**Product**
A remote-controlled wheeled robot with an arm and gripper, for bomb disposal.

**Who needs it, and why**
- Police, airport and border-guard bomb squads, who must inspect, lift and carry off suspect objects while people stay at a distance.
- We expect to build 20 a year.

**Getting there**
- Pass a 1000 mm clear opening. No more than 1500 mm long over the wheels.
- No more than 360 kg, ready to work.
- At least 8 km/h on level ground, and climb a 20 degree slope.
- With any one wheel on an 80 mm block, the other wheels still carry load.
- Four hours of mixed work on one charge, at an average draw of 550 W.

**Handling objects (on level ground)**
- Lift 50 kg close in front of the vehicle.
- Hold 30 kg 1.5 m ahead of the front tyres, and 15 kg 1.5 m out from either side.
- Reach 3 m above the ground.
- Grip objects up to 320 mm wide.
- The operator must see ahead, behind and into the gripper, and have a movable overview.

**Safety**
- A stop button on the vehicle that works without software.
- A power failure must not drop the load.

**Environment and interfaces**
- Outdoors in rain and mud, from -20 to 50 °C. Punctures must not strand it.
- Squads bring their own lights and sensors on MIL-STD-1913 rails. Provide rails on the vehicle and near the gripper, with 12 V nearby.

**Maker**
- A machining and sheet-metal shop with hand assembly. This volume pays for no dies or moulds.

---

**What the loads ask**

The hard case is 30 kg far ahead. I rate the arm for that load at 2200 mm from its slewing axis, which is 1675 mm beyond the front tyres. The shoulder lies 90 mm ahead of that axis, so the load takes 30 × 9.81 × 2.11 = 621 N m there. The arm's own weight adds about 600 N m. I rate the shoulder at 1400 N m.

**Six wheels, three pivots**

The robot steers by skidding, and that sizes the drives. With 320 kg spread evenly over three axles 462.5 mm apart, a friction of 0.7 and a 714 mm track, turning on the spot needs about 51 N m a wheel, as drive and sideways scrub share each tyre's grip. Four wheels at the same outer axles would need about 92 N m each. The chosen drive gives 55 N m rated and 110 N m at peak, so six wheels turn it at about their rated torque, and four would need most of their peak. The friction is a guess, but even at 1.0 six wheels need only 73 N m each.

A rigid frame would lift wheels off the ground on an 80 mm block. The front pair therefore shares a beam that rolls 10 degrees each way, and the other four sit in pairs on rockers that pitch 15 degrees. The block under a middle wheel is the worst case: 10 degrees of rocker tilt plus 1.6 of hull pitch.

A free beam costs stability. Abreast of the turret, the hull's tipping edge lies only 161 mm from the centre line. Locking the beam moves it out to the tyres, at 357 mm. An actuator pushes a toothed dog into a sector at 102 mm radius. Half the weight of the robot and a 15 kg load, on one front wheel, is about 590 N m, or 5.8 kN at the teeth. Their 30 degree flanks push back with 3.3 kN, and the actuator holds 8 kN.

**An arm that folds within the wheels**

A hydraulic or screw cylinder on a plain lever can't swing a joint through the 220 degrees that folding and high reach need, so the joints are rotary. The lower arm is 660 mm long. A fixed forearm of 1508 mm would reach far enough, but folded it would stick out about 340 mm past the front tyres. A telescope with 500 mm of stroke shortens it to 1008 mm, and the wrist then folds behind the tyre line.

The lower arm is two milled 6061 beams with a 94 mm gap, in which the elbow housing turns. Even if one beam took all 1400 N m, its pocketed section would see about 15 MPa. Stiffness and room for the drives set its size.

**Torque at shoulder and elbow**

A cycloidal unit of 146 mm gives 400 N m. If torque grows with the cube of the diameter, one for 1400 N m would be about 220 mm across, and the shoulder barrel has 162. So the 146 mm unit, of 121:1, drives a 4:1 planetary stage in the arm's hub. At an efficiency of 0.93 the unit sees 1400 / 3.72 = 376 N m, of 400. Four planets share the load: 1400 / 0.06 / 4 = 5.8 kN a mesh, hence case-hardened planets and sun.

The elbow uses a flat 100:1 strain wave unit and a 4.4:1 stage, for 900 N m. With 30 kg held straight out from a level, fully extended forearm it needs about all of that.

Motors drive through belts and slip clutches, which protect the gears from a blow. The brakes sit on the reducer inputs, so they hold the arm without belt or clutch. At the shoulder, 4 × 121 × 4 = 1936 N m is held.

The turret runs on a crossed-roller ring with 300 N m. On a 10 degree slope the fully loaded arm asks about 226 N m. Its stop ring allows 200 degrees each way, so no direction is out of reach.

**Telescope guides**

At full stroke the bronze ring and bush are 92 mm apart, from middle to middle. A load held straight out, 1238 mm beyond the bush, puts 294 × 1238 / 92 = 4.0 kN on the ring and 4.3 kN on the bush. Hand and fork add to this. Greased, I expect about 1.4 kN of drag, against 2000 N rated. If the grease goes and friction rises to 0.2, the drag is about 2.3 kN, which takes more than the rated force, though less than the 3000 N peak; a greasing interval must be set before release. A ball screw can run back, so its motor has a brake.

**Wrist and gripper**

The load lies up to 500 mm from the pitch axis: 147 N m, plus about 20 for the hand. A steel worm and a 29-tooth bronze wheel give 170 N m. The worm's lead angle of 7.4 degrees isn't sure to lock, so the motor's brake holds.

Parallel links of 200 mm keep the pads parallel to each other. They swing 64 degrees, which opens the jaws 2 × 200 × sin 64° = 360 mm. A plain screw moves them and locks itself.

**Making twenty a year**

- The hull is two shells of 8 mm 5052, laser-cut and bent to a 16 mm inside radius, then welded along the keel. Panels and a 20 mm top frame in 6061 stiffen it.
- Rockers, cheeks, arm beams and elbow housing are milled, with corner radii that suit the cutters.
- The front beam is a box with 10 mm walls, from stock section or welded plate.
- Gears are turned and hobbed, ring gears shaped, and the suns and planets of the shoulder and elbow stages case-hardened.
- The domed turret flanks and the forearm's belly and tail covers would need tools if they were moulded, so they are sintered from PA12 powder.
- Wheel drives, motors, reducers, bearings, cameras and radio are bought. So are the ATV tyres, whose foam cores run flat; they sit on turned two-piece rims.

**Power and cables**

Two LiFePO4 packs of 48 V and 25 Ah hold 2400 Wh. They plug themselves in as they are lowered through the rear hatch. Cables run inside, through hollow pivots and the turret's bore; a spiral cord follows the telescope, and a slip ring lets the gripper roll endlessly. The boom camera's lead lies outside, and the gripper camera's lies in a groove of the palm plate. There are no hoses.

The stop button opens the main contactor and, by the same wire, takes the wheels' torque off and drops their brakes. It also switches a resistor across the drive rail, so that the arm's brakes fall in.

**Building and servicing it**

The hull is welded and painted, then gets its pivots, axle, rockers and electronics. The turret seat goes on as a unit, with ring, drive and the turret's base and cheeks. The lower arm is built round the elbow housing and set between the cheeks; the shoulder reducer follows from outside. Then come belts, brakes, telescope, wrist and gripper, then the covers, and last the camera boom, battery lining, rear deck, batteries and wheels. The wrist parts at one plug pair, the rear deck at two. Many covers are bedded on sealant, so opening one means sealing it again.

**Check against the brief**

- Width 880 mm, length over wheels 1350 mm, mass 320 kg: met.
- Speed: met, 10 km/h.
- Slope: met by calculation. It takes 320 × 9.81 × sin 20° = 1074 N plus rolling drag, and the wheels give 6 × 55 / 0.2125 = 1553 N. That leaves 479 N for the drag, or 15% of the weight.
- 80 mm block: met, 11.6 of 15 degrees.
- Four hours at 550 W: met when warm and with new packs, 2400 / 550 = 4.4 h. At -20 °C, to be tested, but I expect a miss: cells that cold give about 70% of their charge, or 0.7 × 4.4 = 3.1 h. So the packs have heaters that run off the charger until the robot leaves, and a removable lining of 8 mm foam stands round them, as thicker packs wouldn't pass the hatch. Together they store about 32 kJ/K and lose an estimated 2.5 W/K, so if they leave at 25 °C they are down to about -5 °C after four hours. Four hours of work take 2200 / 2400 = 92% of their charge. Between 70% at -20 °C and all of it at 25 °C, I expect about 80% at -5 °C, or 0.8 × 4.4 = 3.5 h; the test must show how much they really give. To cure this miss, the packs need at least 2200 / 0.8 = 2750 Wh, or 29 Ah each, and more to allow for ageing. They, and a shelf and hatch to suit, must be drawn before release.
- 30 kg ahead: met, 1675 mm beyond the tyres. About the front axle, load and arm tip with an estimated 1000 N m, and the rest of the robot holds with about 1250. With the lower arm level and the load hanging, the elbow carries it at 2200 - 90 - 660 = 1450 mm: 427 N m, plus at most about 310 for the forearm, of 900. Elbow and wrist have almost no torque to spare with forearm and load straight out. As the weights are estimates, that pose isn't shown, and needs its sums redone with weighed parts.
- 15 kg aside: met with the beam locked, 1760 mm beyond the tyres. Load and arm tip with about 700 N m, and the rest of the robot holds with about 890. 30 kg would tip it.
- 50 kg close in: missed as drawn, for want of grip, and to be tested once that is cured. It must hang below the wrist, because held level it needs over 260 N m. The pads hold an estimated 460 N at rated torque and 660 N at peak, and the load weighs 490 N. A friction grip on a hanging load should hold twice its weight, so the jaw motor needs a gearbox with 980 / 660 = 1.5 times the reduction. That slows the jaws, and screw, links and pads have to be worked out for the higher force.
- Height: met, about 3350 mm at the pads. Grip width: met, 360 mm.
- Views: met on the robot, with cameras front, rear, in the gripper and on an adjustable boom. The operator's console isn't in the model yet, and has to be chosen and tried with the radio.
- Stop without software: met in the circuit; the time until the arm's brakes fall in is to be tested.
- Load held without power: met, by brakes or a self-locking screw. The shoulder holds 1936 N m against 1221, the elbow 1760 against about 900, and the wrist 235, where its worn clutch slips, against 167.
- Rails: met, two on the front beam and one at the wrist.
- 12 V near the rails: met at the wrist, about 210 mm away across the fork, and on the beam, where each rail starts about 110 mm from a socket on the hull's front panel. Rails on the rear hatch would lie about 550 mm behind these sockets, and a lead would have to pass the turret. The beam rolls against the hull, so a lead needs 25 mm of slack.
- Punctures: met, by the foam cores. Rain, mud and the temperature range: to be tested.
- 20 a year without dies or moulds: met.

The weak side is the rear. There the hull tips about the rocker pivots, not the rear wheels, and I estimate that 8.5 kg at 2200 mm would do it. The controller allows 5 kg there, and keeps the wrist within 1750 mm. It also slows the wheels while the arm works, because both share 50 A. The slip clutches lose torque as they wear, and need resetting.

I haven't yet drawn the larger packs with their shelf and hatch, the jaw gearbox, or what the higher force asks of screw, links and pads, into the model below, and I won't release it without them.

design.py (build123d, millimetres) builds the pieces and their assembly, and ends with product, the parts list, where each made piece names the folder of its shop programs. Its other words: bodies: what moves as one, the first standing still; joins: how the copies of a body hold; joints: a tree, each at 0 in the pose drawn; stops: copies that meet at the end of a range; loops: pins that close a linkage; couples: gears, screws, belts and cables; followers: pushed along until they touch; rolls: how it runs on the floor; order: each copy with the way it comes from, and how far; show: about six seconds of the product at work; along: threaded on before the wire is fixed; pushed: stays until it is moved on; yearly: how many are made in a year; spec: the ratings, loads, sizes and flows of such a product; turn: leaves its place by turning; drives: what moves each axis; tools: tool points with their payload; unit: two parts of one bought reducer or screw; harnesses: wires and cables with their ends, holds and runs, cut to length. Part 1 of 7:

FILE: design.py
"""Six-wheeled bomb disposal robot with a telescopic arm. It faces -y, and its left side is +x."""
import math
from collections import namedtuple
from contextlib import contextmanager

from build123d import *


def polar(radius, angle, centre=(0, 0)):
    return centre[0] + radius * math.cos(math.radians(angle)), centre[1] + radius * math.sin(math.radians(angle))


def circle_of(count, diameter, start=0, centre=(0, 0)):
    return [polar(diameter / 2, start + 360 * k / count, centre) for k in range(count)]


def spun(points, angle):
    return [polar(math.hypot(u, v), math.degrees(math.atan2(v, u)) + angle) for u, v in points]


def grid(us, vs):
    return [(u, v) for u in us for v in vs]


def both(*sizes):
    return [side * size for size in sizes for side in (1, -1)]


X, Y, Z = Vector(1, 0, 0), Vector(0, 1, 0), Vector(0, 0, 1)
CENTRE = [(0, 0)]
SIDES = {"left": 1, "right": -1}
PITCH = {3: 0.5, 4: 0.7, 5: 0.8, 6: 1, 8: 1.25, 10: 1.5, 12: 1.75, 16: 1.5, 24: 1.5, 35: 1.5}
CLEAR = {3: 3.4, 4: 4.5, 5: 5.5, 6: 6.6, 8: 9, 10: 11, 12: 13.5}
COUNTERBORE = {3: 6.5, 4: 7.5, 5: 9.5, 6: 11, 8: 14, 10: 17, 12: 19}
KEYWAYS = {12: (4, 1.8), 14: (5, 2.3), 22: (6, 2.8)}
MINI_FIT, MICRO_FIT = (10, 10, 9), (7.3, 7.3, 6)  # four-way sockets, to Molex 5566 and 43045
MINI_FIT_SIX, CAMERA_PLUG = (14.2, 10, 9), (5.4, 3.2, 2.5)  # six ways to Molex 5566; four ways to JST SH
DOWEL_HOLE, CLINCH_HOLE = 6.1, 5.4  # the holes that a 6 dowel slips into, and that an M4 clinch nut is pressed into
SLIP, PRESS = 0.05, 0.09  # play of a pilot or journal, interference of a press fit
DOWEL_GRIP = 0.02  # upright dowel holes that are open below are reamed this much under size

ARM_ANGLE, FOREARM_ANGLE, HAND_ANGLE = 96.5, -30, -91
EXTENSION, FINGER_ANGLE = 430, 33
BOOM_ANGLE, BOOM_TWIST, HEAD_BEND, PAN_ANGLE, TILT_ANGLE = 31, 48, 41, 156, -89

# ---- Wheels; along a wheel's axis from the face that its drive is screwed to
TYRE_D, TYRE_W, TREAD, LUGS = 425, 166, 11, 24
AXLE_Z, AXLE_PITCH, DRIVE_X = TYRE_D / 2, 462.5, 250
TYRE_MID, HUB_FACE = 107, 143
BEAD_D, RIM_D, RIM_W, RIM_WALL = 202.4, 230, 128, 5  # 8-inch rim, ETRTO
RIM_PILOT, HUB_PILOT, DRIVE_PILOT, DRIVE_FLANGE = 160, 36, 120, 170
RIM_SCREWS, HUB_BOLTS, DRIVE_SCREWS = circle_of(12, 176), circle_of(6, 64), circle_of(6, 150, 30)

# ---- Hull
HULL_X, HULL_FRONT, HULL_REAR, HULL_FLOOR, HULL_RIM, HULL_TOP = 182, -345, 600, 140, 462, 482
TUB_T, TUB_BEND, END_T, SEAT_T, DECK_T = 8, 16, 10, 12, 8
GASKET_T, GASKET_GAP, FOAM_T, SEAL_REBATE = 1, 0.8, 4, 2.7  # free and squeezed
LAND_T = 2  # strips that are let in under a seam, to carry its sealant
DECK_X, DECK_SEAM, BAY_X = HULL_X + 2, 75, 152
DECK_TOP = HULL_TOP + GASKET_GAP + DECK_T
EAR_X, SEAT_EARS, DECK_EAR = 190, (-275, -3), 555
LUG_X, LUG_Y, LUG_SCREWS = 150, HULL_FRONT - 10, grid(both(16), [-32])
SEAT_SCREWS = grid(both(EAR_X), SEAT_EARS) + grid(both(100), [62])
DECK_SCREWS = grid(both(166), [88, 240, 400]) + grid(both(EAR_X), [DECK_EAR]) + grid(both(90), [88, 587])
FRONT_EYES, SIDE_EYES, REAR_EYES = grid(both(158), [397]), grid([143, 301], [403]), grid(both(150), [440])
FRONT_SOCKETS, SOCKET_SCREWS, FRONT_CAMERA = grid(both(111), [414]), grid(both(10), both(10)), (0, 436)
CAMERA_SCREWS = grid([-33, 0, 33], both(18))
CONTACTOR_AT, CONTACTOR_SCREWS = (0, 368), circle_of(6, 72)
STOP_BUTTON, START_BUTTON, EARTH_AT = (128, 120), (128, 156), (95, 383)
HATCH_Y, HATCH_X, HATCH_L, HATCH_H, HATCH_LIP, HATCH_WALL = 361, 128, 175, 22, 4, 13
HATCH_LATCHES = grid(both(85), both(HATCH_L + 14))
RAIL_SCREWS = grid([0], both(35))
REAR_CAMERA_Y, REAR_CAMERA_SCREWS = 560, grid(both(30), [0])
BEACON_AT, HOLDER_SCREWS, LAMP_HEIGHT, HOLDER_L = (538, 430), grid(both(17), [0]), 25, 40
SHELF_Z, SHELF_T, BATTERY_X, BATTERY = 300, 5, 57, (110, 320, 204)
BATTERY_FEET, DOCK_SCREWS, DOCK_D = grid([0], both(120)), grid([0], both(32)), 40
CHOPPER_AT, CHOPPER_SCREWS = (-110, 240), grid(both(73), both(26))  # on the right wall, which cools it
TRAY_Z, TRAY_T, TRAY_MOUNTS = 163, 3, grid(both(138), [-222, 10, 165])
POSTS, POST_SCREWS = {"post": (0, -162), "main post": (-60, -200), "link": (-100, 30)}, grid(both(10), [-22])
BOARD_T, SPACER_H = 1.6, 5
POWER_BOARD, POWER_AT, POWER_HOLES = (240, 120), (0, 100), grid(both(40, 115), both(55)) + grid([-84, 0, 84], [0])
POWER_PLUGS = {"J1": (-94, -42), "J2": (-94, -27), "J3": (-62, -46), "J4": (-22, -46), "J5": (18.1, -46), "J6": (78, 46), "J7": (-78, 46),
               "J8": (90, -46), "J9": (62, -46), "J10": (108, -20.75), "J11": (108, 2), "J12": (16, 48), "J13": (108, 24), "J14": (-104, 46)}
CONTROL_BOARD, CONTROL_AT, CONTROL_HOLES = (90, 70), (150, 340), grid(both(40), both(30))  # on the right wall, under the rear deck
CONTROL_PLUGS = {"J1": (7.25, 28), "J2": (-20, -28)}
TURRET_BOARD, TAIL_BOARD, BUS_HOLES = (80, 50), (70, 50), grid(both(30), [-3])
TURRET_PLUGS = {"J1": (-24, 9.5), "J2": (6, 9.5), "J3": (29, 9.5), "J4": (-18, -18.5), "J5": (22, -18.5)}
TAIL_PLUGS = {"J1": (-21, 9.5), "J2": (3, 9.5), "J3": (22, 9.5), "J4": (0, -18.5), "J5": (22, -18.5)}

# ---- Suspension; along a pivot from the inside of the hull's wall
PIVOT_D, PIVOT_BORE, BUSH_D, PIVOT_SPIGOT, PIVOT_L, PIVOT_FACE, PIVOT_WALL = 50, 25, 56, 76, 70, 14, 10
HOUSING_SCREWS = [polar(53, angle) for angle in (-30, 0, 30, 150, 180, 210)]
SHAFT_SCREWS, COLLAR_SCREWS = circle_of(6, 76, 30), circle_of(4, 38, 45)
STOP_ARM, STOP_D, BEAM_SWING, ROCKER_SWING = 125, 20, 10, 15
ROCKER_Y, ROCKER_R, ROCKER_T = AXLE_PITCH / 2, 86, DRIVE_X - (HULL_X - TUB_T + PIVOT_FACE)
ROCKER_SCREWS = grid([-150, -50, 50, 150], both(78))
ROCKER_LAND, GLAND_Z, GLAND_L, GLAND_HOLE = (134, 168, -29, 29), 14, 16, 8
BEAM_Z, BEAM_X, BEAM_DEPTH, BEAM_H, BEAM_END = 235, 215, 250, 180, 12
BEAM_REAR = HULL_FRONT + END_T - PIVOT_FACE
BEAM_AXLE = (-AXLE_PITCH - BEAM_REAR, AXLE_Z - BEAM_Z)
BEAM_SCREWS = grid([-172, -86, 0, 86, 172], both(68)) + grid(both(187), both(40))
FRONT_LAMPS, BEAM_RAILS = grid(both(168), [-218]), grid(both(100), [-135])
PIVOT_SEAL, PIVOT_SEAL_Z = (45, 3), 6  # bore and cord of the O-ring
LOCK_R, LOCK_ANGLE, LOCK_PITCH, LOCK_BITE, LOCK_STROKE = 102, 152, 360 / 250, 2.5, 4  # the axle lock's pointed face teeth
LOCK_AT, LOCK_SCREWS, LOCK_DOG = polar(LOCK_R, LOCK_ANGLE, (0, BEAM_Z)), grid(both(31), [43]), (20, 28, 18)
SECTOR_T, SECTOR_SEAT, SECTOR_HALF, SECTOR_SCREWS = 9, 6, 15, both(9)

# ---- Turret, from its axis and the underside of its base
TURRET_Y, TURRET_Z, TURRET_L, TURRET_R, BASE_T, PLATE_T = -150, 500, 147, 235, 12, 3
CHEEK_IN, CHEEK_OUT, CHEEK_STEP, SHOULDER_AT, BARREL_R = 108, 180, (88, 140), (-90, 190), 81
RING_OD, RING_ID, RING_TOP, RING_H = 280, 170, -16, 25
OUTER_RACE, INNER_RACE = circle_of(16, 258, 11.25), circle_of(16, 192, 11.25)
TURRET_MODULE, TURRET_TEETH, TURRET_PINION = 2.5, 90, 22
PINION_Y, TURRET_MOTOR_Z = TURRET_MODULE * (TURRET_TEETH + TURRET_PINION) / 2, -103
PINION_Z, PINION_W, FRICTION_T, FRICTION_PEGS, BRACKET_FLOOR = 27, 22, 3, circle_of(11, 55.8, 180 / TURRET_PINION), 13
PEG_D, PEG_H = 4, 2.2
BRACKET_SCREWS, BRACKET_DOWELS = grid([-32, 0, 32], [48]), grid(both(16), [48])
TURRET_PILOT, TURRET_SHAFT, TURRET_MOTOR_SCREWS = 60, 22, circle_of(4, 70, 45)
TURRET_CLUTCH_D, TURRET_CLUTCH_SEAT, TURRET_FLATS, TURRET_SPRING_T, TURRET_SPRING_H, TURRET_BORE = 68, 35, 31, 2.5, 3.65, (4, 44)
TURRET_SWING, STOP_LUG, STOP_DOWEL, STRIKER_R, BUFFER_R = 200, 24, 10, 128, 147  # the turret's pin takes the stop ring along to a pin in the seat
STRIKER_LEAD, BUFFER_LEAD = (math.degrees(math.asin((STOP_LUG + STOP_DOWEL) / 2 / radius)) for radius in (STRIKER_R, BUFFER_R))
STOP_RING_SWING = TURRET_SWING - 180 + STRIKER_LEAD
STRIKER, BUFFERS = [(0, -STRIKER_R)], [polar(BUFFER_R, 90 + angle) for angle in both(STOP_RING_SWING + BUFFER_LEAD)]
CHEEK_BOLTS, CHEEK_DOWELS = grid([122, 152], [-124, -98, 124]), [(168, -110), (168, 110)]
FACE_SCREWS, SIDE_COVER_SCREWS = grid(both(22), [22, 66, 108]), grid(both(138), [36, 96])
HOOD_T, HOOD_BEND, HOOD_SCREWS = 2, 8, grid([-80, 0, 80], [6])
HOOD_H, HOOD_LID_Y, HOOD_LID_SCREWS = 90, 62, grid(both(92), both(52))
HOOD_KNEE, HOOD_BROW, BROW_SCREWS = (-TURRET_L, 24), (-107, HOOD_H), grid(both(20, 60), [-20])
HOOD_LINE = [(-TURRET_L, 0), HOOD_KNEE, HOOD_BROW, (TURRET_L, HOOD_H), (TURRET_L, 0)]
HOOD_SLOPE = Pos(0, *HOOD_BROW) * Rot(math.degrees(math.atan2(HOOD_BROW[1] - HOOD_KNEE[1], HOOD_BROW[0] - HOOD_KNEE[0])), 0, 0)
AERIAL_AT, AERIAL_FOOT_SCREWS = (198, 36, 148), grid(both(14), [-10])
AERIAL_SEAL, AERIAL_SEAL_Z = (26, 2), 18
RADIO_Y, RADIO_SCREWS, TURRET_BOARD_AT = 124, grid(both(68), [0]), (-35, 52)

# ---- Parts that the joints share
MOTOR_PILOT, MOTOR_SHAFT, MOTOR_WALL, MOTOR_SCREWS = 40, 14, 10, circle_of(4, 56, 45)
SERVO_D, SERVO_PILOT, SERVO_SHAFT, SERVO_SCREWS, SERVO_SOCKET = 42, 24, 12, circle_of(4, 35, 45), (6, 0)
CLUTCH_START, CLUTCH_L, CLUTCH_D, CLUTCH_SEAT, WHEEL_START, WHEEL_W, LINING_T = 12, 40, 50, 24, 15, 18, 2
CLUTCH_FLATS, LIGHT_SPRING_H, HEAVY_SPRING_T, HEAVY_SPRING_H = 19, 1.35, 4, 4.8  # the disc springs as set: 0.45 and 14.2 kN
BRAKE_D, BRAKE_T, BRAKE_HUB, BRAKE_SEAT, BRAKE_SCREWS = 104, 18, 12, 7, circle_of(3, 94, 90)
BELT_PITCH, PULLEY_TEETH, SHOULDER_BELT, ELBOW_BELT = 5, 32, 460, 835
PULLEY_D = BELT_PITCH * PULLEY_TEETH / math.pi - 1.14
SHOULDER_SPAN, ELBOW_SPAN, BELT_BACK = 145, 332.5, 1.7  # the idlers take up 10 of each belt
BELT_LEAN, SHOULDER_MOTOR_X, ELBOW_MOTOR_X = 16.5, 153, 37
SHOULDER_MOTOR_AT = polar(SHOULDER_SPAN, BELT_LEAN - 90, SHOULDER_AT)
IDLER_D, IDLER_THROW, IDLER_FOOT = 36, 5, 8
SHOULDER_ROLLER, ELBOW_ROLLER = (19.3, -90), (8, -235)  # the idlers at mid throw, across and along the belt from the reducer
SHOULDER_IDLER = polar(SHOULDER_ROLLER[0], BELT_LEAN, polar(IDLER_THROW - SHOULDER_ROLLER[1], BELT_LEAN - 90, SHOULDER_AT))
STAND_SCREWS = [polar(64, angle) for angle in (0, 60, 150, 210)]
SHOULDER_CASE, SHOULDER_CARRIER, SHOULDER_SEAT, SHOULDER_FACE, SHOULDER_BACK, SHOULDER_RATIO = 146, 108, 122, 116, 174, 121
SHOULDER_CASE_SCREWS, SHOULDER_DOWELS = circle_of(12, 128, 15), circle_of(4, 137)
SHOULDER_BOLTS, HUB_SEAL, HUB_SEAL_X = [p for k, p in enumerate(circle_of(24, 137)) if k % 6], (145, 3), 101
ELBOW_CASE, ELBOW_CARRIER, ELBOW_SEAT, ELBOW_FACE, ELBOW_NECK, ELBOW_RATIO = 136, 102, -19, 6, 17, 100
ELBOW_CASE_SCREWS, ELBOW_BOLTS, ELBOW_DOWELS = circle_of(12, 120, 15), circle_of(4, 74, 15) + circle_of(4, 74, 75), circle_of(2, 120)
# Behind each reducer a floating sun drives four planets, whose carrier stands with the inner link; their ring turns the outer link
Stage = namedtuple("Stage", "planet ring floor face pin bush outside journal")
SHOULDER_STAGE = Stage(planet=30, ring=80, floor=57, face=30, pin=25, bush=30, outside=149.5, journal=110)
ELBOW_STAGE = Stage(planet=24, ring=68, floor=14, face=22, pin=20, bush=20, outside=ELBOW_CASE - 0.08, journal=90)
STAGE_MODULE, STAGE_TURN, STAGE_FLOAT, ROLLER_W, BUSH_WALL = 1.5, 45, 0.25, 8, 1.5
JOURNAL_FIT, RING_FIT = 0.025, 0.03  # the roller bearings' seats are ground to m5 and N6
SUN_TEETH, SUN_FLANGE_D, SUN_FLANGE_T, SUN_SEAT, SUN_SCREWS = 20, 88, 7.5, 3.9, circle_of(12, 72)
BEARING_ID, BEARING_OD, BEARING_W = 60, 78, 10
BEARING_SEAT = BEARING_OD - 0.03  # N7
TRUNNION_BORE, TRUNNION_SCREWS, HEAD_SCREWS = 32, circle_of(6, 46), grid(both(10), [-46])
SHIM_T, KEEPER_SCREWS = 1.5, [polar(43.5, 90 + 67.5 * k) for k in range(-2, 3)]

# ---- Lower arm, z from the shoulder to the elbow
ARM_L, ARM_IN, ARM_OUT, ARM_HUB, ARM_HALF, HUB_R, HEAD_R, ARM_BEVEL = 660, 47, 90, 106, 63, 80, 70, 8
BEVEL_RUN, ELBOW_CAP_T = (95, 600), 15
ARM_FLOOR, ARM_WAY = 56, 34
ARM_COVER_SCREWS, CAP_SCREWS, ARM_SOCKET_Z = grid(both(42), [180, 275, 370, 465, 560]), circle_of(8, 126, -45)[:7], 520
SOCKET_BOX_SCREWS = grid([0], both(24))
BRIDGE_Z, BRIDGE_BOLTS, BRIDGE_DOWELS, BRIDGE_WAY = 295, grid(both(42), [308, 350]), grid(both(42), [329]), (-13, 366)
ELBOW_MOTOR_Z, ELBOW_IDLER = ARM_L - ELBOW_SPAN, (ELBOW_ROLLER[0], ARM_L + ELBOW_ROLLER[1] - IDLER_THROW)
WAY_SCREWS = grid(both(27), [-15, 100, 215])
ARM_LAND, DUCT_END, DUCT_SCREWS = (-38, 38, 578, 612), 470, grid([-24], [385, 455])

# ---- Forearm, z from the elbow to the wrist, y up
FOREARM_X, FOREARM_TOP, FOREARM_BACK, NOSE_Z, KEEL_Y = 45, 75, -85, 305, -22
TUBE_Y, OUTER_D, OUTER_BORE, INNER_D, INNER_BORE, TUBE_START, TUBE_END = 30, 76, 64, 60, 50, 142, 790
FOREARM_L, STROKE, WRIST_DROP = 1008, 500, 25
LID_SCREWS, BELLY_SCREWS = grid(both(41), [90, 130, 170, 210]), grid(both(41), [130, 200])
TAIL_SCREWS, ELBOW_SOCKETS, TAIL_BOARD_Y, ELBOW_WAY = grid(both(37), [-68, 38]), grid(both(20), [-66]), -34, (-27, 0)
GROMMET_D, GROMMET_HOLES, CORD_D = 19, [(5.5, 5), (8, -3.8)], 5.8
THRUST_SEAT = 29.98  # N7 for the 3903 bearing
TUBE_SEAT = INNER_D + 0.15  # leaves room for the sliding tube's hard coat
SPUR_MODULE, SCREW_TEETH, SCREW_PINION, LEAD = 1.5, 44, 40, 4
SCREW_MOTOR_DROP, THRUST_Z, THRUST_T = SPUR_MODULE * (SCREW_TEETH + SCREW_PINION) / 2, 98, 16
THRUST_SCREWS, RETAINERS = grid([-36, 3, 30], [THRUST_T / 2]), circle_of(3, 44, 30)
THRUST_DOWELS, THRUST_PLAY = {-1: grid([-10, 16], [THRUST_T / 2]), 1: [(0, THRUST_T / 2)]}, 0.3
LANCE_AT, LANCE_D, LANCE_END, PISTON_L, CUP_D, CUP_L = (0, -18.5), 10, 720, 44, 46, 103  # the cup stays clear of the cord grip with the nut on its buffer
GRIP_X, GRIP_TURN, GRIP_FLANGE, GRIP_HOLE, GRIP_SCREWS = 15, -27, 2, 5.4, grid(both(6.5), [-4])
CORD_SLEEVE_L = 10
NUT_SCREWS, PISTON_Z, PISTON_FLANGE, PLUG_T, TUBE_SCREWS = circle_of(3, 36, 90), 152, 4, 9, grid([0], [228, 250])
NUT_BODY, NUT_FLANGE = 34, 5  # the ball nut's lengths
END_STOP_D, END_STOP_T, END_STOP_PIN, END_BUFFER_T, OVERRUN = 22, 6, 3, 2, 0.5  # the ball nut meets a buffer just past each end of the stroke
REAR_STOP = PISTON_Z + PISTON_L - NUT_BODY - OVERRUN - END_BUFFER_T
FRONT_STOP = PISTON_Z + PISTON_L + NUT_FLANGE + STROKE + OVERRUN + END_BUFFER_T
KEY_W, KEY_L, KEY_Z, KEY_FOOT, KEY_TOP = 8, 32, 26, 21.5, 34.1  # two keys, which slide in the outer tube's bore
TUBE_SPIGOT, GUIDE_SEAT, GUIDE_L, WIPER_L, VENT_AT = 72.9, 70, 30, 5, (0, 160)
BOOM_STOP, TONGUE_R, TONGUE_T = 12, 12, 10  # the boom rises a right angle from its lower stop
ROSETTE_PITCH, ROSETTE_T, ROSETTE_BITE, ROSETTE_STUDS = 6, 2.5, 0.6, 16
BOOM_Z, KNUCKLE_H, KNUCKLE_GAP, BOOM_L, BOOM_D, KNUCKLE_SCREWS = 272, 33, 17, 700, 25, grid(both(15), both(22))
TILT_Z, LEVER_TURN = 160, 216
SWIVEL_Z, SWIVEL_D, SWIVEL_L, SWIVEL_SCREWS = 579, 36, 50, grid([20], both(13))
STRAP_Z, STRAP_W, BOOM_CABLE_D = 440, 25, 4.6
SWIVEL_SWING, SWIVEL_PIN_Z = 60, 8  # the boom's head turns so far to each side
BOOM_LIFT = PITCH[8] * LEVER_TURN / 360  # with the lever open, the rosettes' teeth part

# ---- Wrist fork, from the pitch axis
FORK_IN, FORK_OUT, FORK_TOP, FORK_BOTTOM, FORK_BACK, FORK_FRONT, FORK_R, WEB_FRONT = 47, 98, 80, -25, -180, 48, 56, -140
CLAMP_L, CLAMP_SCREWS = 30, circle_of(4, 76, 45)
FORK_BOLTS, FORK_WAY = [(-6, -148), (-6, -163), (40, -162), (57, -162)], (17, -159)
FORK_DOWELS = [(-14, -174), (58, -174)]
FORK_COVER_SCREWS = [*(polar(52.3, angle) for angle in (125, 175, 215)), (-20, -110), (-20, -160), (20, -175.5), (71, -175.5), (75.3, -24)]
WORM_MODULE, WORM_TEETH, WORM_D, WORM_X, WORM_MOUNT_Z, WORM_FACE, WORM_L, WORM_SHAFT = 3, 29, 23, 73, -56, 20, 36, 16  # axial module
WORM_LEAD, WORM_Y, FORK_ROOM = round(math.pi * WORM_MODULE, 3), (WORM_D + WORM_MODULE * WORM_TEETH) / 2, FORK_TOP - 4
WORM_CAP_SCREWS, MOUNT_T, MOUNT_LIP, MOUNT_SCREWS = circle_of(4, 40, 30) + circle_of(4, 40, 60), 13, 0.8, grid(both(6), [7])
CONE_D, CONE_TAPER, CONE_TRAVEL, CONE_HEX, WRIST_STEP, WRIST_SHAFT_L = 53, 1 / 4, 2.5, 28, 17, 76  # the wrist's cone clutch, along its shaft
WHEEL_SEAT = WORM_X - WORM_FACE / 2 - (FORK_IN - 4)
CONE_TOP = WHEEL_SEAT + WORM_FACE + CONE_TRAVEL
SLEEVE_SEAL, SLEEVE_SEAL_Z, SLEEVE_END = (32.9, 2), 59, 65
WRIST_SHAFT_SCREWS, WRIST_DOWELS = circle_of(8, 45, 22.5), circle_of(4, 45, 45)
WRIST_SOCKETS, FORK_RAIL, WORM_GROOVE = [(8, -152), (42, -154)], (58, -116), 2.1
SOCKET_RIBS = [(-10, -6), (57, 66)]

# ---- Hand and gripper, z from the pitch axis toward the cap
HAND_X, HAND_FRONT, HAND_BACK, HAND_BOTTOM, HAND_TOP, HOOD_TOP, CAP_D = 45, -62, 82, -79, 48, 90, 85
HAND_COVER_SCREWS = grid(both(38), [20, -50]) + grid([0], [36, -64])
LIP_X, LIP_END, LIP_SCREWS, COLLAR_SEAM = 36, -94, grid(both(20), [-86]), -30
HAND_HOOD_SCREWS, MOTOR_CAP_SCREWS = grid(both(39), [-50, 66]), circle_of(3, 60)
ROLL_TEETH, ROLL_PINION, ROLL_MOTOR_Z, ROLL_SOCKET_Z = 48, 24, -50, -80
ROLL_MOTOR_Y = SPUR_MODULE * (ROLL_TEETH + ROLL_PINION) / 2
COLLAR_TOP, COLLAR_L, ROLL_COLLAR_SCREWS, ROLL_DOWELS = -82, 38, circle_of(4, 94, 45), [(-16, -46), (16, -46)]
ROLL_GEAR_SCREWS, SLIP_RING_SCREWS, JAW_MOTOR_SCREWS = circle_of(8, 53), circle_of(3, 34, 90), circle_of(4, 28, 45)
FLANGE_Z, JAW_MOTOR_Z, LEAD_WAY = -130, -122, (0, 20.5)
CAPSULE_SEAT = 9.5  # the hood's face that the slip ring's flange is drawn up against
FLANGE_SCREWS = [polar(31.5, angle) for angle in (60, 120, 240, 300)]  # 63 circle with M6 screws and a 6 pin, after ISO 9409-1
FLANGE_PIN = [polar(31.5, 0)]
FINGER_L, FINGER_W, OUTER_PIVOT, INNER_PIVOT, FINGER_OPEN = 200, 36, (68, -215), (40, -236), 64
PALM_IN, PALM_OUT, JAW_T, PAD_T, PAD_SEAT, FACING_T = FINGER_W / 2 + 0.2, 28, 16, 8, 5.5, 3
PALM_TOP_SCREWS, PALM_NOSE_SCREWS, NOSE_TOP, NOSE_BOTTOM = grid(both(17), [-167]), grid(both(17), [-270, -283]), -264, -290
JAW_PIN = (INNER_PIVOT[0] - OUTER_PIVOT[0], INNER_PIVOT[1] - OUTER_PIVOT[1])
PAD_SCREWS, EYE_SCREWS = grid([0], [-48, -92]), grid(both(9), [-9])
LEVER_L, PIN_D, THRUST_H = 24, 8, 5.75
SCREW_COLLAR = FLANGE_Z - 2 - THRUST_H - 0.1  # the screw has 0.1 of end play between its two thrust bearings

# ---- Frames of the links
HULL = Location()
BEAM = Pos(0, BEAM_REAR, BEAM_Z)
TURRET = Pos(0, TURRET_Y, TURRET_Z)
SHOULDER = TURRET * Pos(0, *SHOULDER_AT)
ARM = SHOULDER * Rot(90 - ARM_ANGLE, 0, 0)
ELBOW = ARM * Pos(0, 0, ARM_L)
FOREARM = ELBOW * Rot(ARM_ANGLE - FOREARM_ANGLE, 0, 0)
TUBE = FOREARM * Pos(0, TUBE_Y, 0)
FORK = TUBE * Pos(0, -WRIST_DROP, FOREARM_L + EXTENSION)
HAND = FORK * Rot(FOREARM_ANGLE - HAND_ANGLE + 180, 0, 0)
BOOM = FOREARM * Pos(0, FOREARM_TOP + KNUCKLE_H, BOOM_Z) * Rot(-BOOM_ANGLE, 0, 0)
BOOM_TIP = BOOM * Pos(0, 0, BOOM_L) * Rot(0, 0, BOOM_TWIST)
HEAD = BOOM_TIP * Rot(-HEAD_BEND, 0, 0) * Pos(0, 0, KNUCKLE_H)
YOKE = HEAD * Rot(0, 0, PAN_ANGLE)
CAMERA = YOKE * Pos(0, 0, TILT_Z) * Rot(TILT_ANGLE, 0, 0)
SLIDER_END = FOREARM_L + FORK_BACK + 8 - GRIP_FLANGE - PISTON_Z

# ---- Materials and finishes
ALUMINIUM, SHEET, STRONG = "aluminium 6061-T6", "aluminium 5052-H32", "aluminium 7075-T6"
STEEL, STAINLESS, BRONZE, ACETAL, NYLON = "alloy steel 42CrMo4", "stainless steel 303", "phosphor bronze", "acetal (POM)", "PA12"
GEAR_STEEL, STAINLESS_SHEET = "case-hardening steel 16MnCr5", "stainless steel 304"
OLIVE, BLACK, GREY, BLACKENED = "#4d5a41 paint", "#1b1c20 paint", "#45484c paint", "blackened steel"


# ======== Sketches and features. A sketch across X is drawn in (y, z), across Y in (x, z), across Z in (x, y).
def corner(before, here, after):
    """Where an outline enters, passes and leaves a corner: a third number is its radius, or, if negative, its chamfer."""
    tip, size = Vector(*here[:2]), here[2] if len(here) > 2 else 0
    back, on = ((Vector(*p[:2]) - tip).normalized() for p in (before, after))
    if size <= 0:
        return tip - back * size, None, tip - on * size
    half = math.acos(back.dot(on)) / 2
    return tip + back * size / math.tan(half), tip + (back + on).normalized() * (size / math.sin(half) - size), tip + on * size / math.tan(half)


def outline(*points):
    turning = sum(a[0] * b[1] - a[1] * b[0] for a, b in zip(points, points[1:] + points[:1]))
    points = points if turning > 0 else points[::-1]
    corners = [corner(points[k - 1], p, points[(k + 1) % len(points)]) for k, p in enumerate(points)]
    with BuildSketch(mode=Mode.PRIVATE) as sketch:
        with BuildLine():
            for (start, middle, end), (onward, _, _) in zip(corners, corners[1:] + corners[:1]):
                if middle is not None:
                    ThreePointArc(start, middle, end)
                elif (end - start).length > 1e-6:
                    Line(start, end)
                if (onward - end).length > 1e-6:
                    Line(end, onward)
        make_face()
    return sketch.sketch


def oblong(u0, u1, v0, v1, radius=0):
    return outline((u0, v0, radius), (u1, v0, radius), (u1, v1, radius), (u0, v1, radius))


def disc(diameter, at=(0, 0)):
    with BuildSketch(mode=Mode.PRIVATE) as sketch:
        with Locations(at):
            Circle(diameter / 2)
    return sketch.sketch


def hexagon(across):
    return outline(*circle_of(6, across / math.cos(math.radians(30))))


def slot(start, end, width):
    with BuildSketch(mode=Mode.PRIVATE) as sketch:
        SlotCenterPoint((Vector(*start) + Vector(*end)) / 2, end, width)
    return sketch.sketch


def blended(sketch, radius):
    """The sketch with its inside corners rounded, as a cutter leaves them."""
    face = sketch.face()
    probes = [Vector(*polar(0.3, angle)) for angle in range(5, 360, 10)]
    hollow = [v for v in face.vertices() if sum(face.is_inside(Vector(v) + p) for p in probes) > 19]
    return Sketch([face.fillet_2d(radius, hollow)])


def gear_outline(module, teeth, helix=0, backlash=0.15, addendum=1, dedendum=1.25):
    """Involute teeth of 20 degrees; the first is centred on +x."""
    slant = math.cos(math.radians(helix))
    pitch, pressure = module * teeth / 2 / slant, math.atan(math.tan(math.radians(20)) / slant)
    base, root, tip = pitch * math.cos(pressure), pitch - dedendum * module, pitch + addendum * module
    foot = max(base, root + 0.3 * module)

    def half(radius):
        roll = math.acos(base / radius)
        return math.degrees(math.pi / 2 / teeth - backlash / 2 / pitch + math.tan(pressure) - pressure - math.tan(roll) + roll)

    edges, step, flare = [], 360 / teeth, half(foot) + math.degrees(0.15 * module / root)
    for middle in (k * step for k in range(teeth)):
        for side in (1, -1):
            edges.append(Edge.make_line(polar(root, middle + side * flare), polar(foot, middle + side * half(foot))))
            edges.append(Edge.make_three_point_arc(*(polar(r, middle + side * half(r)) for r in (foot, (foot + tip) / 2, tip))))
        edges.append(Edge.make_three_point_arc(*(polar(tip, middle + k * half(tip)) for k in (-1, 0, 1))))
        edges.append(Edge.make_line(polar(root, middle + flare), polar(root, middle + step - flare)))
    return Sketch([Face(Wire.combine(edges)[0])])


def spot(axis, level, at=(0, 0)):
    u, v = at
    return Vector(level, u, v) if axis.X else Vector(u, level, v) if axis.Y else Vector(u, v, level)


def pad(sketch, axis, start, end, mode=Mode.ADD):
    plane = Plane.YZ.offset(start) if axis.X else Plane.XZ.offset(-start) if axis.Y else Plane.XY.offset(start)
    return extrude(plane * sketch, amount=abs(end - start), dir=axis * math.copysign(1, end - start), mode=mode)


def pocket(sketch, axis, start, end):
    pad(sketch, axis, start, end, Mode.SUBTRACT)


def turned(*profile, axis=Z, at=(0, 0), mode=Mode.ADD):
    """A revolve through (diameter, place along the axis, radius or chamfer)."""
    radial = Y if axis.X else X
    plane = Plane(spot(axis, 0, at), x_dir=radial, z_dir=radial.cross(axis))
    return revolve(plane * outline(*((d / 2, *rest) for d, *rest in profile)), Axis(plane.origin, axis), mode=mode)


def rods(diameter, points, axis, start, end, mode=Mode.ADD):
    way = axis * math.copysign(1, end - start)
    add([Solid.make_cylinder(diameter / 2, abs(end - start), Plane(spot(axis, start, p), z_dir=way)) for p in points], mode=mode)


def holes(diameter, points, axis, start, end):
    rods(diameter, points, axis, start, end, Mode.SUBTRACT)


def bores(diameter, points, axis, start, end, lead_in=0.5):
    """Holes with a chamfer at the mouth."""
    holes(diameter, points, axis, start, end)
    way = axis * math.copysign(1, end - start)
    add([Solid.make_cone(diameter / 2 + lead_in, diameter / 2, lead_in, Plane(spot(axis, start, p), z_dir=way)) for p in points], mode=Mode.SUBTRACT)


def tapped(size, points, axis, start, end):
    """Blind threads, drilled three pitches deeper."""
    holes(round(size - PITCH[size], 1), points, axis, start, end + math.copysign(3 * PITCH[size], end - start))
    holes(size, points, axis, start, end)


def counterbored(size, points, axis, start, seat, end):
    holes(CLEAR[size], points, axis, start, end)
    holes(COUNTERBORE[size], points, axis, start, seat)


def keyway(shaft, start, end):
    """A hub's keyway to DIN 6885, toward +x."""
    width, depth = KEYWAYS[shaft]
    pocket(oblong(0, shaft / 2 + depth, -width / 2, width / 2), Z, start, end)


def key(shaft, start, end):
    width, depth = KEYWAYS[shaft]
    pad(oblong(shaft / 2 - 2, shaft / 2 + depth - 0.3, -width / 2, width / 2), Z, start, end)


def tooth_root(radius, pitch):
    """How far the root of a 60 degree face tooth lies under its pitch plane."""
    return radius * math.tan(math.radians(pitch / 4)) / math.tan(math.radians(30))


def face_teeth(angles, radii, pitch, level):
    """Radial vee grooves about the Z axis, with their pitch plane at this level."""
    sections = []
    for radius in radii:
        root = tooth_root(radius, pitch)
        half = (2 * root + 0.4) * math.tan(math.radians(30))
        sections.append(Plane.YZ.offset(radius) * outline((0, level - root), (half, level + root + 0.4), (-half, level + root + 0.4)))
    groove = loft(sections, ruled=True, mode=Mode.PRIVATE)
    for every_other in (angles[::2], angles[1::2]):
        add([groove.rotate(Axis.Z, angle) for angle in every_other], mode=Mode.SUBTRACT)


def o_ring(bore, cord):
    with BuildPart() as ring:
        Torus((bore + cord) / 2, cord / 2)
    return ring.part


def socket_mouth(size, axis, face, way, at=(0, 0)):
    """The socket of a bought unit, open toward `way` along the axis."""
    width, height, depth = size
    pocket(oblong(at[0] - width / 2, at[0] + width / 2, at[1] - height / 2, at[1] + height / 2), axis, face, face - way * depth)


def moved(points, *centres):
    return [(u + du, v + dv) for du, dv in centres for u, v in points]


def thread(size, points, axis, start, end, male=False):
    return [{"male": male, "d": size, "pitch": PITCH[size], "from": list(spot(axis, start, p)), "to": list(spot(axis, end, p))} for p in points]


PIECES = {}


def made(name, material, finish, **words):
    PIECES[name] = {"folder": name.lower().replace(" ", "_"), "material": material, "finish": finish, **words}
    return lambda function: function


def bought(name, sold_as, finish, grams, **words):
    PIECES[name] = {"bought": sold_as, "finish": finish, "grams": grams, **words}
    return lambda function: function


# ======== Hull
def hull_section(inset=0):
    half, floor, radius = HULL_X - inset, HULL_FLOOR + inset, TUB_BEND + TUB_T - inset
    return outline((-half, floor, radius), (half, floor, radius), (half, HULL_RIM), (-half, HULL_RIM))


def deck_outline(front, rear, ears):
    side = [(DECK_X, front, 3)]
    for y in ears:
        side += [(DECK_X, y - 26, 4), (EAR_X + 11, y - 18, 6), (EAR_X + 11, y + 18, 6), (DECK_X, y + 26, 4)]
    side.append((DECK_X, rear, 3))
    return outline(*side, *((-x, *rest) for x, *rest in side[::-1]))


def hull_shell(side):
    """A wall with half of the floor; the two are welded along the keel."""
    pivot, wall = (ROCKER_Y, AXLE_Z), side * HULL_X
    with BuildPart() as shell:
        pad(hull_section() - hull_section(TUB_T), Y, HULL_FRONT + END_T, HULL_REAR - END_T)
        split(bisect_by=Plane.YZ, keep=Keep.TOP if side > 0 else Keep.BOTTOM)
        holes(PIVOT_SPIGOT + 0.5, [pivot], X, 0, wall)
        holes(8, moved(HOUSING_SCREWS + grid(both(STOP_ARM), [0]), pivot), X, 0, wall)
        holes(10, SIDE_EYES, X, 0, wall)
        holes(CLEAR[5], moved([(v, u) for u, v in HOLDER_SCREWS], BEACON_AT), X, 0, wall)
        holes(13, [BEACON_AT], X, 0, wall)
        holes(6, TRAY_MOUNTS, Z, HULL_FLOOR, HULL_FLOOR + TUB_T)
        if side < 0:
            tapped(3, moved(CONTROL_HOLES, CONTROL_AT), X, wall + TUB_T, wall + TUB_T - 4.5)
            tapped(3, moved(CHOPPER_SCREWS, CHOPPER_AT), X, wall + TUB_T, wall + TUB_T - 4.5)
    return shell.part


@made("Left hull shell", SHEET, OLIVE)
def make_left_hull_shell():
    return hull_shell(1)


@made("Right hull shell", SHEET, OLIVE)
def make_right_hull_shell():
    return hull_shell(-1)


@made("Front panel", ALUMINIUM, OLIVE)
def make_front_panel():
    with BuildPart() as panel:
        pad(hull_section(), Y, 0, END_T)
        holes(PIVOT_SPIGOT + 0.5, [(0, BEAM_Z)], Y, 0, END_T)
        holes(8, moved(HOUSING_SCREWS + grid(both(STOP_ARM), [0]), (0, BEAM_Z)), Y, 0, END_T)
        holes(10, FRONT_EYES, Y, 0, END_T)
        holes(16.5, FRONT_SOCKETS, Y, 0, END_T)
        holes(3, moved(SOCKET_SCREWS, *FRONT_SOCKETS), Y, 0, END_T)
        holes(24.5, [FRONT_CAMERA], Y, 0, END_T)
        pocket(Pos(0, BEAM_Z) * dog_outline(0.2).rotate(Axis.Z, LOCK_ANGLE), Y, 0, END_T)
        holes(4, moved(CAMERA_SCREWS, FRONT_CAMERA), Y, 0, END_T)
        holes(CLEAR[5], moved(CONTACTOR_SCREWS, CONTACTOR_AT), Y, 0, END_T)
        holes(CLEAR[8], moved(LOCK_SCREWS, LOCK_AT), Y, 0, END_T)
        holes(15, moved(LOCK_SCREWS, LOCK_AT), Y, 0, 4.5)
        holes(6, moved(LUG_SCREWS, *grid(both(LUG_X), [HULL_TOP])) + [EARTH_AT], Y, 0, END_T)
    return panel.part


@made("Rear panel", ALUMINIUM, OLIVE)
def make_rear_panel():
    with BuildPart() as panel:
        pad(hull_section(), Y, 0, END_T)
        holes(10, REAR_EYES, Y, 0, END_T)
    return panel.part


@made("Battery shelf", SHEET, OLIVE)
def make_battery_shelf():  # it also ties the walls together over the rocker pivots
    with BuildPart() as shelf:
        pad(oblong(TUB_T - HULL_X, HULL_X - TUB_T, -175, 175, 3), Z, -SHELF_T, 0)
        holes(31, moved(BATTERY_FEET, *grid(both(BATTERY_X), [0])), Z, -SHELF_T, 0)
        holes(DOCK_D + 1, grid(both(BATTERY_X), [0]), Z, -SHELF_T, 0)
        holes(5, moved(DOCK_SCREWS, *grid(both(BATTERY_X), [0])), Z, -SHELF_T, 0)
    return shelf.part


@made("Top frame", ALUMINIUM, OLIVE)
def make_top_frame():
    height = HULL_TOP - HULL_RIM
    with BuildPart() as frame:
        pad(deck_outline(HULL_FRONT, HULL_REAR, (*SEAT_EARS, DECK_EAR)), Z, 0, height)
        pocket(oblong(-BAY_X, BAY_X, HULL_FRONT + 25, DECK_SEAM - 25, 12), Z, 0, height)
        pocket(oblong(-BAY_X, BAY_X, DECK_SEAM + 25, HULL_REAR - 25, 12), Z, 0, height)
        holes(8, SEAT_SCREWS, Z, 0, height)
        tapped(6, DECK_SCREWS, Z, height, height - 12)
    return frame.part


@made("Front lug", ALUMINIUM, OLIVE)
def make_front_lug():
    with BuildPart() as lug:
        pad(outline((-27, 0), (27, 0), (27, -46, 8), (-27, -46, 8)), Y, -10, 10)
        counterbored(6, LUG_SCREWS, Y, -10, -2, 10)
        tapped(8, CENTRE, Z, 0, -14)
    return lug.part


@made("Turret seat", ALUMINIUM, OLIVE)
def make_turret_seat():
    axis, pinion = (0, TURRET_Y), (0, TURRET_Y + PINION_Y)
    with BuildPart() as seat:
        tabs = [oblong(x - 27, x + 27, LUG_Y - 10, HULL_FRONT + 20, 6) for x in both(LUG_X)]
        pad(deck_outline(HULL_FRONT, DECK_SEAM, SEAT_EARS) + tabs, Z, 0, SEAT_T)
        holes(228, [axis], Z, 0, SEAT_T)
        bores(RING_OD + SLIP, [axis], Z, 0, 2)
        holes(8, moved(OUTER_RACE, axis), Z, 0, SEAT_T)
        counterbored(8, SEAT_SCREWS + grid(both(LUG_X), [LUG_Y]), Z, SEAT_T, 8.5, 0)
        counterbored(8, moved(BRACKET_SCREWS, pinion), Z, SEAT_T, 5, 0)
        holes(DOWEL_HOLE, moved(BRACKET_DOWELS, pinion), Z, 0, SEAT_T)
        holes(STOP_DOWEL - DOWEL_GRIP, moved(BUFFERS, axis), Z, 0, SEAT_T)
    return seat.part


@made("Deck gasket", "rubber EPDM", "black rubber")
def make_deck_gasket():
    with BuildPart() as gasket:
        pad(deck_outline(DECK_SEAM + 1, HULL_REAR, [DECK_EAR]), Z, 0, GASKET_T)
        pocket(oblong(-BAY_X, BAY_X, DECK_SEAM + 25, HULL_REAR - 25, 12), Z, 0, GASKET_T)
        holes(7, DECK_SCREWS, Z, 0, GASKET_T)
    return gasket.part


def hatch_outline(inset, radius):
    return oblong(inset - HATCH_X, HATCH_X - inset, inset - HATCH_L, HATCH_L - inset, radius)


@made("Rear deck", ALUMINIUM, OLIVE)
def make_rear_deck():
    with BuildPart() as deck:
        pad(deck_outline(DECK_SEAM + 1, HULL_REAR, [DECK_EAR]), Z, 0, DECK_T)
        pocket(Pos(0, HATCH_Y) * hatch_outline(HATCH_WALL, 6), Z, 0, DECK_T)
        holes(CLEAR[6], DECK_SCREWS, Z, 0, DECK_T)
        holes(8, moved(HATCH_LATCHES, (0, HATCH_Y)), Z, 0, DECK_T)
        holes(16, [STOP_BUTTON, START_BUTTON], Z, 0, DECK_T)
        holes(CLEAR[5], moved(REAR_CAMERA_SCREWS, (0, REAR_CAMERA_Y)), Z, 0, DECK_T)
        holes(18, [(0, REAR_CAMERA_Y)], Z, 0, DECK_T)
    return deck.part


@made("Battery hatch", ALUMINIUM, "#2f342c paint")
def make_battery_hatch():
    body = hatch_outline(0, 15)
    with BuildPart() as hatch:
        pad(body, Z, 0, HATCH_H)
        chamfer(hatch.edges().group_by(Axis.Z)[-1], 4)
        pad(blended(body + [slot((x, y), (x, 0.9 * y), 26) for x, y in HATCH_LATCHES], 11), Z, 0, HATCH_LIP)
        pocket(hatch_outline(HATCH_WALL, 11), Z, 0, HATCH_H - 6)
        pocket(hatch_outline(4, 12), Z, 0, SEAL_REBATE)
        holes(CLEAR[8], HATCH_LATCHES, Z, 0, HATCH_LIP)
    return hatch.part


@made("Hatch seal", "foam", "black foam")
def make_hatch_seal():  # closed-cell EPDM
    with BuildPart() as seal:
        pad(hatch_outline(4.5, 11.5) - hatch_outline(HATCH_WALL - 0.5, 10), Z, -FOAM_T, 0)
    return seal.part


@made("Battery pad", "foam", "black foam")
def make_battery_pad():
    with BuildPart() as cushion:
        pad(oblong(-30, 30, -140, 140, 8), Z, -FOAM_T, 0)
    return cushion.part


@made("Battery lining", "foam", "black foam")
def make_battery_lining():  # closed-cell; keeps the heated packs warm, and folds to pass the hatch
    x, y, wall = BATTERY_X + BATTERY[0] / 2 + 1, BATTERY[1] / 2 + 1, 8
    with BuildPart() as lining:
        pad(oblong(-x - wall, x + wall, -y - wall, y + wall, 12) - oblong(-x, x, -y, y, 4), Z, 0, HULL_TOP + GASKET_GAP - SHELF_Z + 1)  # the deck squeezes it by 1
    return lining.part


@made("Electronics tray", SHEET, "aluminium")
def make_electronics_tray():
    with BuildPart() as tray:
        pad(oblong(-150, 150, -236, 180, 10), Z, 0, TRAY_T)
        holes(CLEAR[6], TRAY_MOUNTS, Z, 0, TRAY_T)
        holes(3, moved(POWER_HOLES, POWER_AT) + moved(POST_SCREWS, *POSTS.values()), Z, 0, TRAY_T)
    return tray.part


@made("Cable post", SHEET, "aluminium")
def make_cable_post():  # holds a harness clear of the tray
    with BuildPart() as post:
        pad(outline((-32, 0), (0, 0, 7), (0, 110), (-3, 110), (-3, 3, 4), (-32, 3)), X, -18, 18)
        holes(CLEAR[3], POST_SCREWS, Z, 0, 3)
    return post.part


@made("Lamp holder", ALUMINIUM, OLIVE)
def make_lamp_holder():
    top = 2 * LAMP_HEIGHT - 1
    with BuildPart() as holder:
        pad(outline((-24, 0), (24, 0), (24, top, 24), (-24, top, 24)), Y, -HOLDER_L / 2, HOLDER_L / 2)
        holes(14.5, [(0, LAMP_HEIGHT)], Y, -HOLDER_L / 2, 9)
        holes(16, [(0, LAMP_HEIGHT)], Y, -HOLDER_L / 2, -9)
        holes(13, CENTRE, Z, 0, LAMP_HEIGHT)
        tapped(5, HOLDER_SCREWS, Z, 0, 14)
    return holder.part


def bare_board(size, mounting):
    with BuildPart() as board:
        pad(oblong(-size[0] / 2, size[0] / 2, -size[1] / 2, size[1] / 2), Z, 0, BOARD_T)
        holes(3.2, mounting, Z, 0, BOARD_T)
    return board.part


@made("Power board", "FR4", "green plastic")
def make_power_board():
    return bare_board(POWER_BOARD, POWER_HOLES)


@made("Control board", "FR4", "green plastic")
def make_control_board():
    return bare_board(CONTROL_BOARD, CONTROL_HOLES)


@made("Turret board", "FR4", "green plastic")
def make_turret_board():
    return bare_board(TURRET_BOARD, BUS_HOLES)


@made("Tail board", "FR4", "green plastic")
def make_tail_board():
    return bare_board(TAIL_BOARD, BUS_HOLES)


# ======== Suspension
@made("Pivot housing", ALUMINIUM, "aluminium")
def make_pivot_housing():
    with BuildPart() as housing:
        turned((BUSH_D, 10, -0.5), (PIVOT_SPIGOT, 10, -1), (PIVOT_SPIGOT, 0), (128, 0, -1), (128, -12, -1), (PIVOT_SPIGOT, -12, -3),
               (PIVOT_SPIGOT, -PIVOT_L, -1), (BUSH_D, -PIVOT_L, -0.5))
        for side in (1, -1):
            pocket(oblong(-70, 70, side * 44, side * 70), Z, -12, 0)
        holes(CLEAR[8], HOUSING_SCREWS, Z, -12, 0)
    return housing.part


@made("Pivot bush", BRONZE, "bronze")
def make_pivot_bush():
    with BuildPart() as bush:
        turned((PIVOT_D, 3.8, -0.5), (70, 3.8, -0.5), (70, 0), (BUSH_D + PRESS, 0), (BUSH_D + PRESS, -26, -0.5), (PIVOT_D, -26, -0.5))
    return bush.part


@made("Pivot shaft", STEEL, "zinc steel")
def make_pivot_shaft():  # hollow for the wheel leads
    seat, end, journal = PIVOT_FACE + PIVOT_WALL, -PIVOT_L - 4, PIVOT_D - 0.15
    with BuildPart() as shaft:
        turned((PIVOT_BORE, seat + 10, -2), (98, seat + 10, -1), (98, seat), (journal, seat), (journal, end, -1), (PIVOT_BORE, end))
        pocket(disc(PIVOT_D) - disc(PIVOT_SEAL[0]), Z, PIVOT_SEAL_Z - 2, PIVOT_SEAL_Z + 2)
        holes(CLEAR[8], SHAFT_SCREWS, Z, seat, seat + 10)
        tapped(5, COLLAR_SCREWS, Z, end, end + 12)
    return shaft.part


@bought("Pivot seal", "O-ring 45x3, NBR 70", "black rubber", 1.3, material="rubber NBR")
def make_pivot_seal():  # keeps the grease between the bushes, and the spray out of the hull
    return o_ring(*PIVOT_SEAL)


@bought("Pivot gland", "split cable sealing plug 25 with gel core, IP67", "black rubber", 8, material="rubber EPDM")
def make_pivot_gland():  # closes the pivot's bore round the single wires
    with BuildPart() as gland:
        turned((GLAND_HOLE, 0), (PIVOT_BORE + 2.6, 0, -2), (PIVOT_BORE + 2.6, GLAND_L), (GLAND_HOLE, GLAND_L))
    return gland.part

@made("Pivot collar", STEEL, "zinc steel")
def make_pivot_collar():
    with BuildPart() as collar:
        turned((PIVOT_BORE, 0), (70, 0, -0.5), (70, 6, -0.5), (PIVOT_BORE, 6, -1.5))
        holes(CLEAR[5], COLLAR_SCREWS, Z, 0, 6)
    return collar.part


def stop_tracks(swing):
    """Two arcs whose ends meet the stop pins at full swing."""
    reach = swing - math.degrees(0.5 / STOP_ARM)
    with BuildSketch(mode=Mode.PRIVATE) as sketch:
        for middle in (0, 180):
            SlotArc(Edge.make_three_point_arc(*(polar(STOP_ARM, middle + k * reach) for k in (-1, 0, 1))), STOP_D + 1)
    return sketch.sketch


def land_outline(sides, play=0):
    u0, u1, v0, v1 = sides
    return oblong(u0 - play, u1 + play, v0 - play, v1 + play, 3.5 + play)


@made("Rocker", ALUMINIUM, OLIVE)
def make_rocker():
    axles = grid(both(ROCKER_Y), [0])
    with BuildPart() as rocker:
        pad(slot(*axles, 2 * ROCKER_R), Z, 0, ROCKER_T)
        chamfer(rocker.edges().group_by(Axis.Z)[0], 4)
        pocket(oblong(-130, 130, -70, 70, 20) + oblong(-ROCKER_Y, ROCKER_Y, -24, 24), Z, ROCKER_T, PIVOT_WALL)
        for turn in (0, 180):
            pocket(land_outline(ROCKER_LAND, 0.2).rotate(Axis.Z, turn), Z, ROCKER_T, ROCKER_T - LAND_T)
        bores(DRIVE_PILOT + SLIP, axles, Z, ROCKER_T, PIVOT_WALL)
        bores(PIVOT_D, CENTRE, Z, PIVOT_WALL, 0, 1)
        holes(8, SHAFT_SCREWS, Z, 0, PIVOT_WALL)
        pocket(stop_tracks(ROCKER_SWING), Z, 0, 7)
        tapped(8, moved(DRIVE_SCREWS, *axles), Z, ROCKER_T, ROCKER_T - 16)
        tapped(5, ROCKER_SCREWS, Z, ROCKER_T, ROCKER_T - 11)
    return rocker.part


@made("Rocker land", SHEET, "aluminium")
def make_rocker_land():  # bridges the wiring channel where cover and drive flange meet
    with BuildPart() as land:
        pad(land_outline(ROCKER_LAND), Z, -LAND_T, 0)
    return land.part


@made("Rocker cover", SHEET, OLIVE)
def make_rocker_cover():
    with BuildPart() as cover:
        pad(oblong(-165, 165, -ROCKER_R, ROCKER_R, 4), Z, 0, PLATE_T)
        holes(DRIVE_FLANGE + 1, grid(both(ROCKER_Y), [0]), Z, 0, PLATE_T)
        holes(CLEAR[5], ROCKER_SCREWS, Z, 0, PLATE_T)
    return cover.part


@made("Front beam", ALUMINIUM, OLIVE)
def make_front_beam():
    half, wall = BEAM_H / 2, PIVOT_WALL
    with BuildPart() as beam:
        pad(oblong(-BEAM_DEPTH, 0, -half, half, wall) - oblong(wall - BEAM_DEPTH, -wall, wall - half, half - wall), X, -BEAM_X, BEAM_X)
        pocket(oblong(-174, 174, -55, 55, 14), Y, -BEAM_DEPTH, wall - BEAM_DEPTH)
        holes(5, BEAM_SCREWS, Y, -BEAM_DEPTH, wall - BEAM_DEPTH)
        holes(PIVOT_D, CENTRE, Y, 0, -wall)
        holes(8, SHAFT_SCREWS, Y, 0, -wall)
        pocket(sector_outline(SLIP).rotate(Axis.Z, LOCK_ANGLE), Y, 0, -SECTOR_SEAT)
        holes(CLEAR[5], [polar(LOCK_R, LOCK_ANGLE + angle) for angle in SECTOR_SCREWS], Y, 0, -wall)
        pocket(stop_tracks(BEAM_SWING), Y, 0, -8)
        holes(CLEAR[5], moved(HOLDER_SCREWS, *FRONT_LAMPS), Z, half, half - wall)
        holes(13, FRONT_LAMPS, Z, half, half - wall)
        tapped(4, moved(RAIL_SCREWS, *BEAM_RAILS), Z, half, half - 6.5)
    return beam.part


def sector_outline(play=0):
    half = LOCK_DOG[0] / 2 + play
    wedge = outline((-play / math.sin(math.radians(SECTOR_HALF)), 0), *(polar(2 * LOCK_R, angle + math.copysign(play / 2, angle)) for angle in both(SECTOR_HALF)))
    face = ((disc(2 * (LOCK_R + half)) - disc(2 * (LOCK_R - half))).rotate(Axis.Z, 180) & wedge).face()
    return Sketch([face.fillet_2d(4.5 + play, face.vertices())])


def dog_outline(play=0):
    half, side = (size / 2 + play for size in LOCK_DOG[:2])
    return oblong(LOCK_R - half, LOCK_R + half, -side, side, 3 + play)


LOCK_RADII = (LOCK_R - 15, LOCK_R + 15)
SECTOR_GROOVES, DOG_GROOVES = [k * LOCK_PITCH for k in range(-10, 11)], [(k + 0.5) * LOCK_PITCH for k in range(-5, 5)]


def lock_teeth(grooves):
    """Whole teeth only: beyond the outer grooves the face is relieved."""
    face_teeth(grooves, LOCK_RADII, LOCK_PITCH, -LOCK_BITE / 2)
    for last, beyond in zip(both(grooves[-1]), both(45)):
        pocket(outline((0, 0), polar(2 * LOCK_R, last), polar(2 * LOCK_R, beyond)), Z, 0, -LOCK_BITE - 0.3)


# The teeth have no lands, so the dog always meets a flank, and cams the beam on its tyres into the nearest gap: 0.72 degrees at most, which takes 1100 N.
# The controller counts the axle as locked only when the actuator reports its full stroke.
@made("Lock sector", STEEL, "zinc steel")
def make_lock_sector():
    with BuildPart() as sector:
        pad(sector_outline(), Z, -SECTOR_T, 0)
        lock_teeth(SECTOR_GROOVES)
        holes(5, [polar(LOCK_R, angle) for angle in SECTOR_SCREWS], Z, -SECTOR_T, 0)
    return sector.part


@made("Lock dog", STEEL, "zinc steel")
def make_lock_dog():  # slides, greased, in the front panel, which takes its side load
    with BuildPart() as dog:
        pad(dog_outline(), Z, -LOCK_DOG[2], 0)
        lock_teeth(DOG_GROOVES)
        tapped(8, [(LOCK_R, 0)], Z, -LOCK_DOG[2], 9 - LOCK_DOG[2])
    return dog.part


@made("Beam cover", SHEET, OLIVE)
def make_beam_cover():
    with BuildPart() as cover:
        pad(oblong(-200, 200, -79, 79, 5), Y, -PLATE_T, 0)
        holes(CLEAR[5], BEAM_SCREWS, Y, -PLATE_T, 0)
    return cover.part


@made("Beam end plate", ALUMINIUM, OLIVE)
def make_beam_end_plate():
    with BuildPart() as plate:
        pad(blended(oblong(-BEAM_DEPTH, 0, -BEAM_H / 2, BEAM_H / 2, PIVOT_WALL) + disc(184, BEAM_AXLE), 8), X, 0, BEAM_END)
        holes(DRIVE_PILOT + 10.5, [BEAM_AXLE], X, 0, BEAM_END)
        holes(8, moved(DRIVE_SCREWS, BEAM_AXLE), X, 0, BEAM_END)
    return plate.part


@made("Drive adapter", ALUMINIUM, BLACK)
def make_drive_adapter():
    back = BEAM_X + BEAM_END - DRIVE_X
    with BuildPart() as adapter:
        turned((DRIVE_PILOT + SLIP, 0, -0.5), (204, 0, -3), (204, back, -3), (DRIVE_PILOT + 10, back), (DRIVE_PILOT + 10, back - 4, -0.5),
               (DRIVE_PILOT + SLIP, back - 4))
        holes(CLEAR[8], DRIVE_SCREWS, Z, 0, back)
    return adapter.part


# ======== Wheels
@made("Inner rim", ALUMINIUM, BLACK)
def make_inner_rim():
    lip, well = TYRE_MID - RIM_W / 2, BEAD_D - 2 * RIM_WALL
    with BuildPart() as rim:
        turned((well, lip - RIM_WALL, -3), (RIM_D, lip - RIM_WALL, -1.5), (RIM_D, lip, -1.5), (BEAD_D, lip, -1.5), (BEAD_D, HUB_FACE, -1),
               (RIM_PILOT, HUB_FACE, -0.5), (RIM_PILOT, HUB_FACE - 12), (well, HUB_FACE - 12, -1.5))
        holes(6, RIM_SCREWS, Z, HUB_FACE, HUB_FACE - 12)
    return rim.part


@made("Outer rim", ALUMINIUM, BLACK)
def make_outer_rim():
    lip, well = TYRE_MID + RIM_W / 2 - HUB_FACE, BEAD_D - 2 * RIM_WALL
    with BuildPart() as rim:
        turned((HUB_PILOT + SLIP, -3, -0.5), (RIM_PILOT - SLIP, -3, -0.5), (RIM_PILOT - SLIP, 0), (BEAD_D, 0, -1), (BEAD_D, lip, -1.5), (RIM_D, lip, -1.5),
               (RIM_D, lip + RIM_WALL, -1.5), (well, lip + RIM_WALL, -3), (well, 10, -1.5), (150, 10), (140, 7), (HUB_PILOT + SLIP, 7, -1))
        holes(CLEAR[6], RIM_SCREWS, Z, 0, 10)
        holes(CLEAR[10], HUB_BOLTS, Z, -3, 7)
    return rim.part


def tyre_section(*half):
    return *half, *((across, -z, *rest) for across, z, *rest in half[::-1])
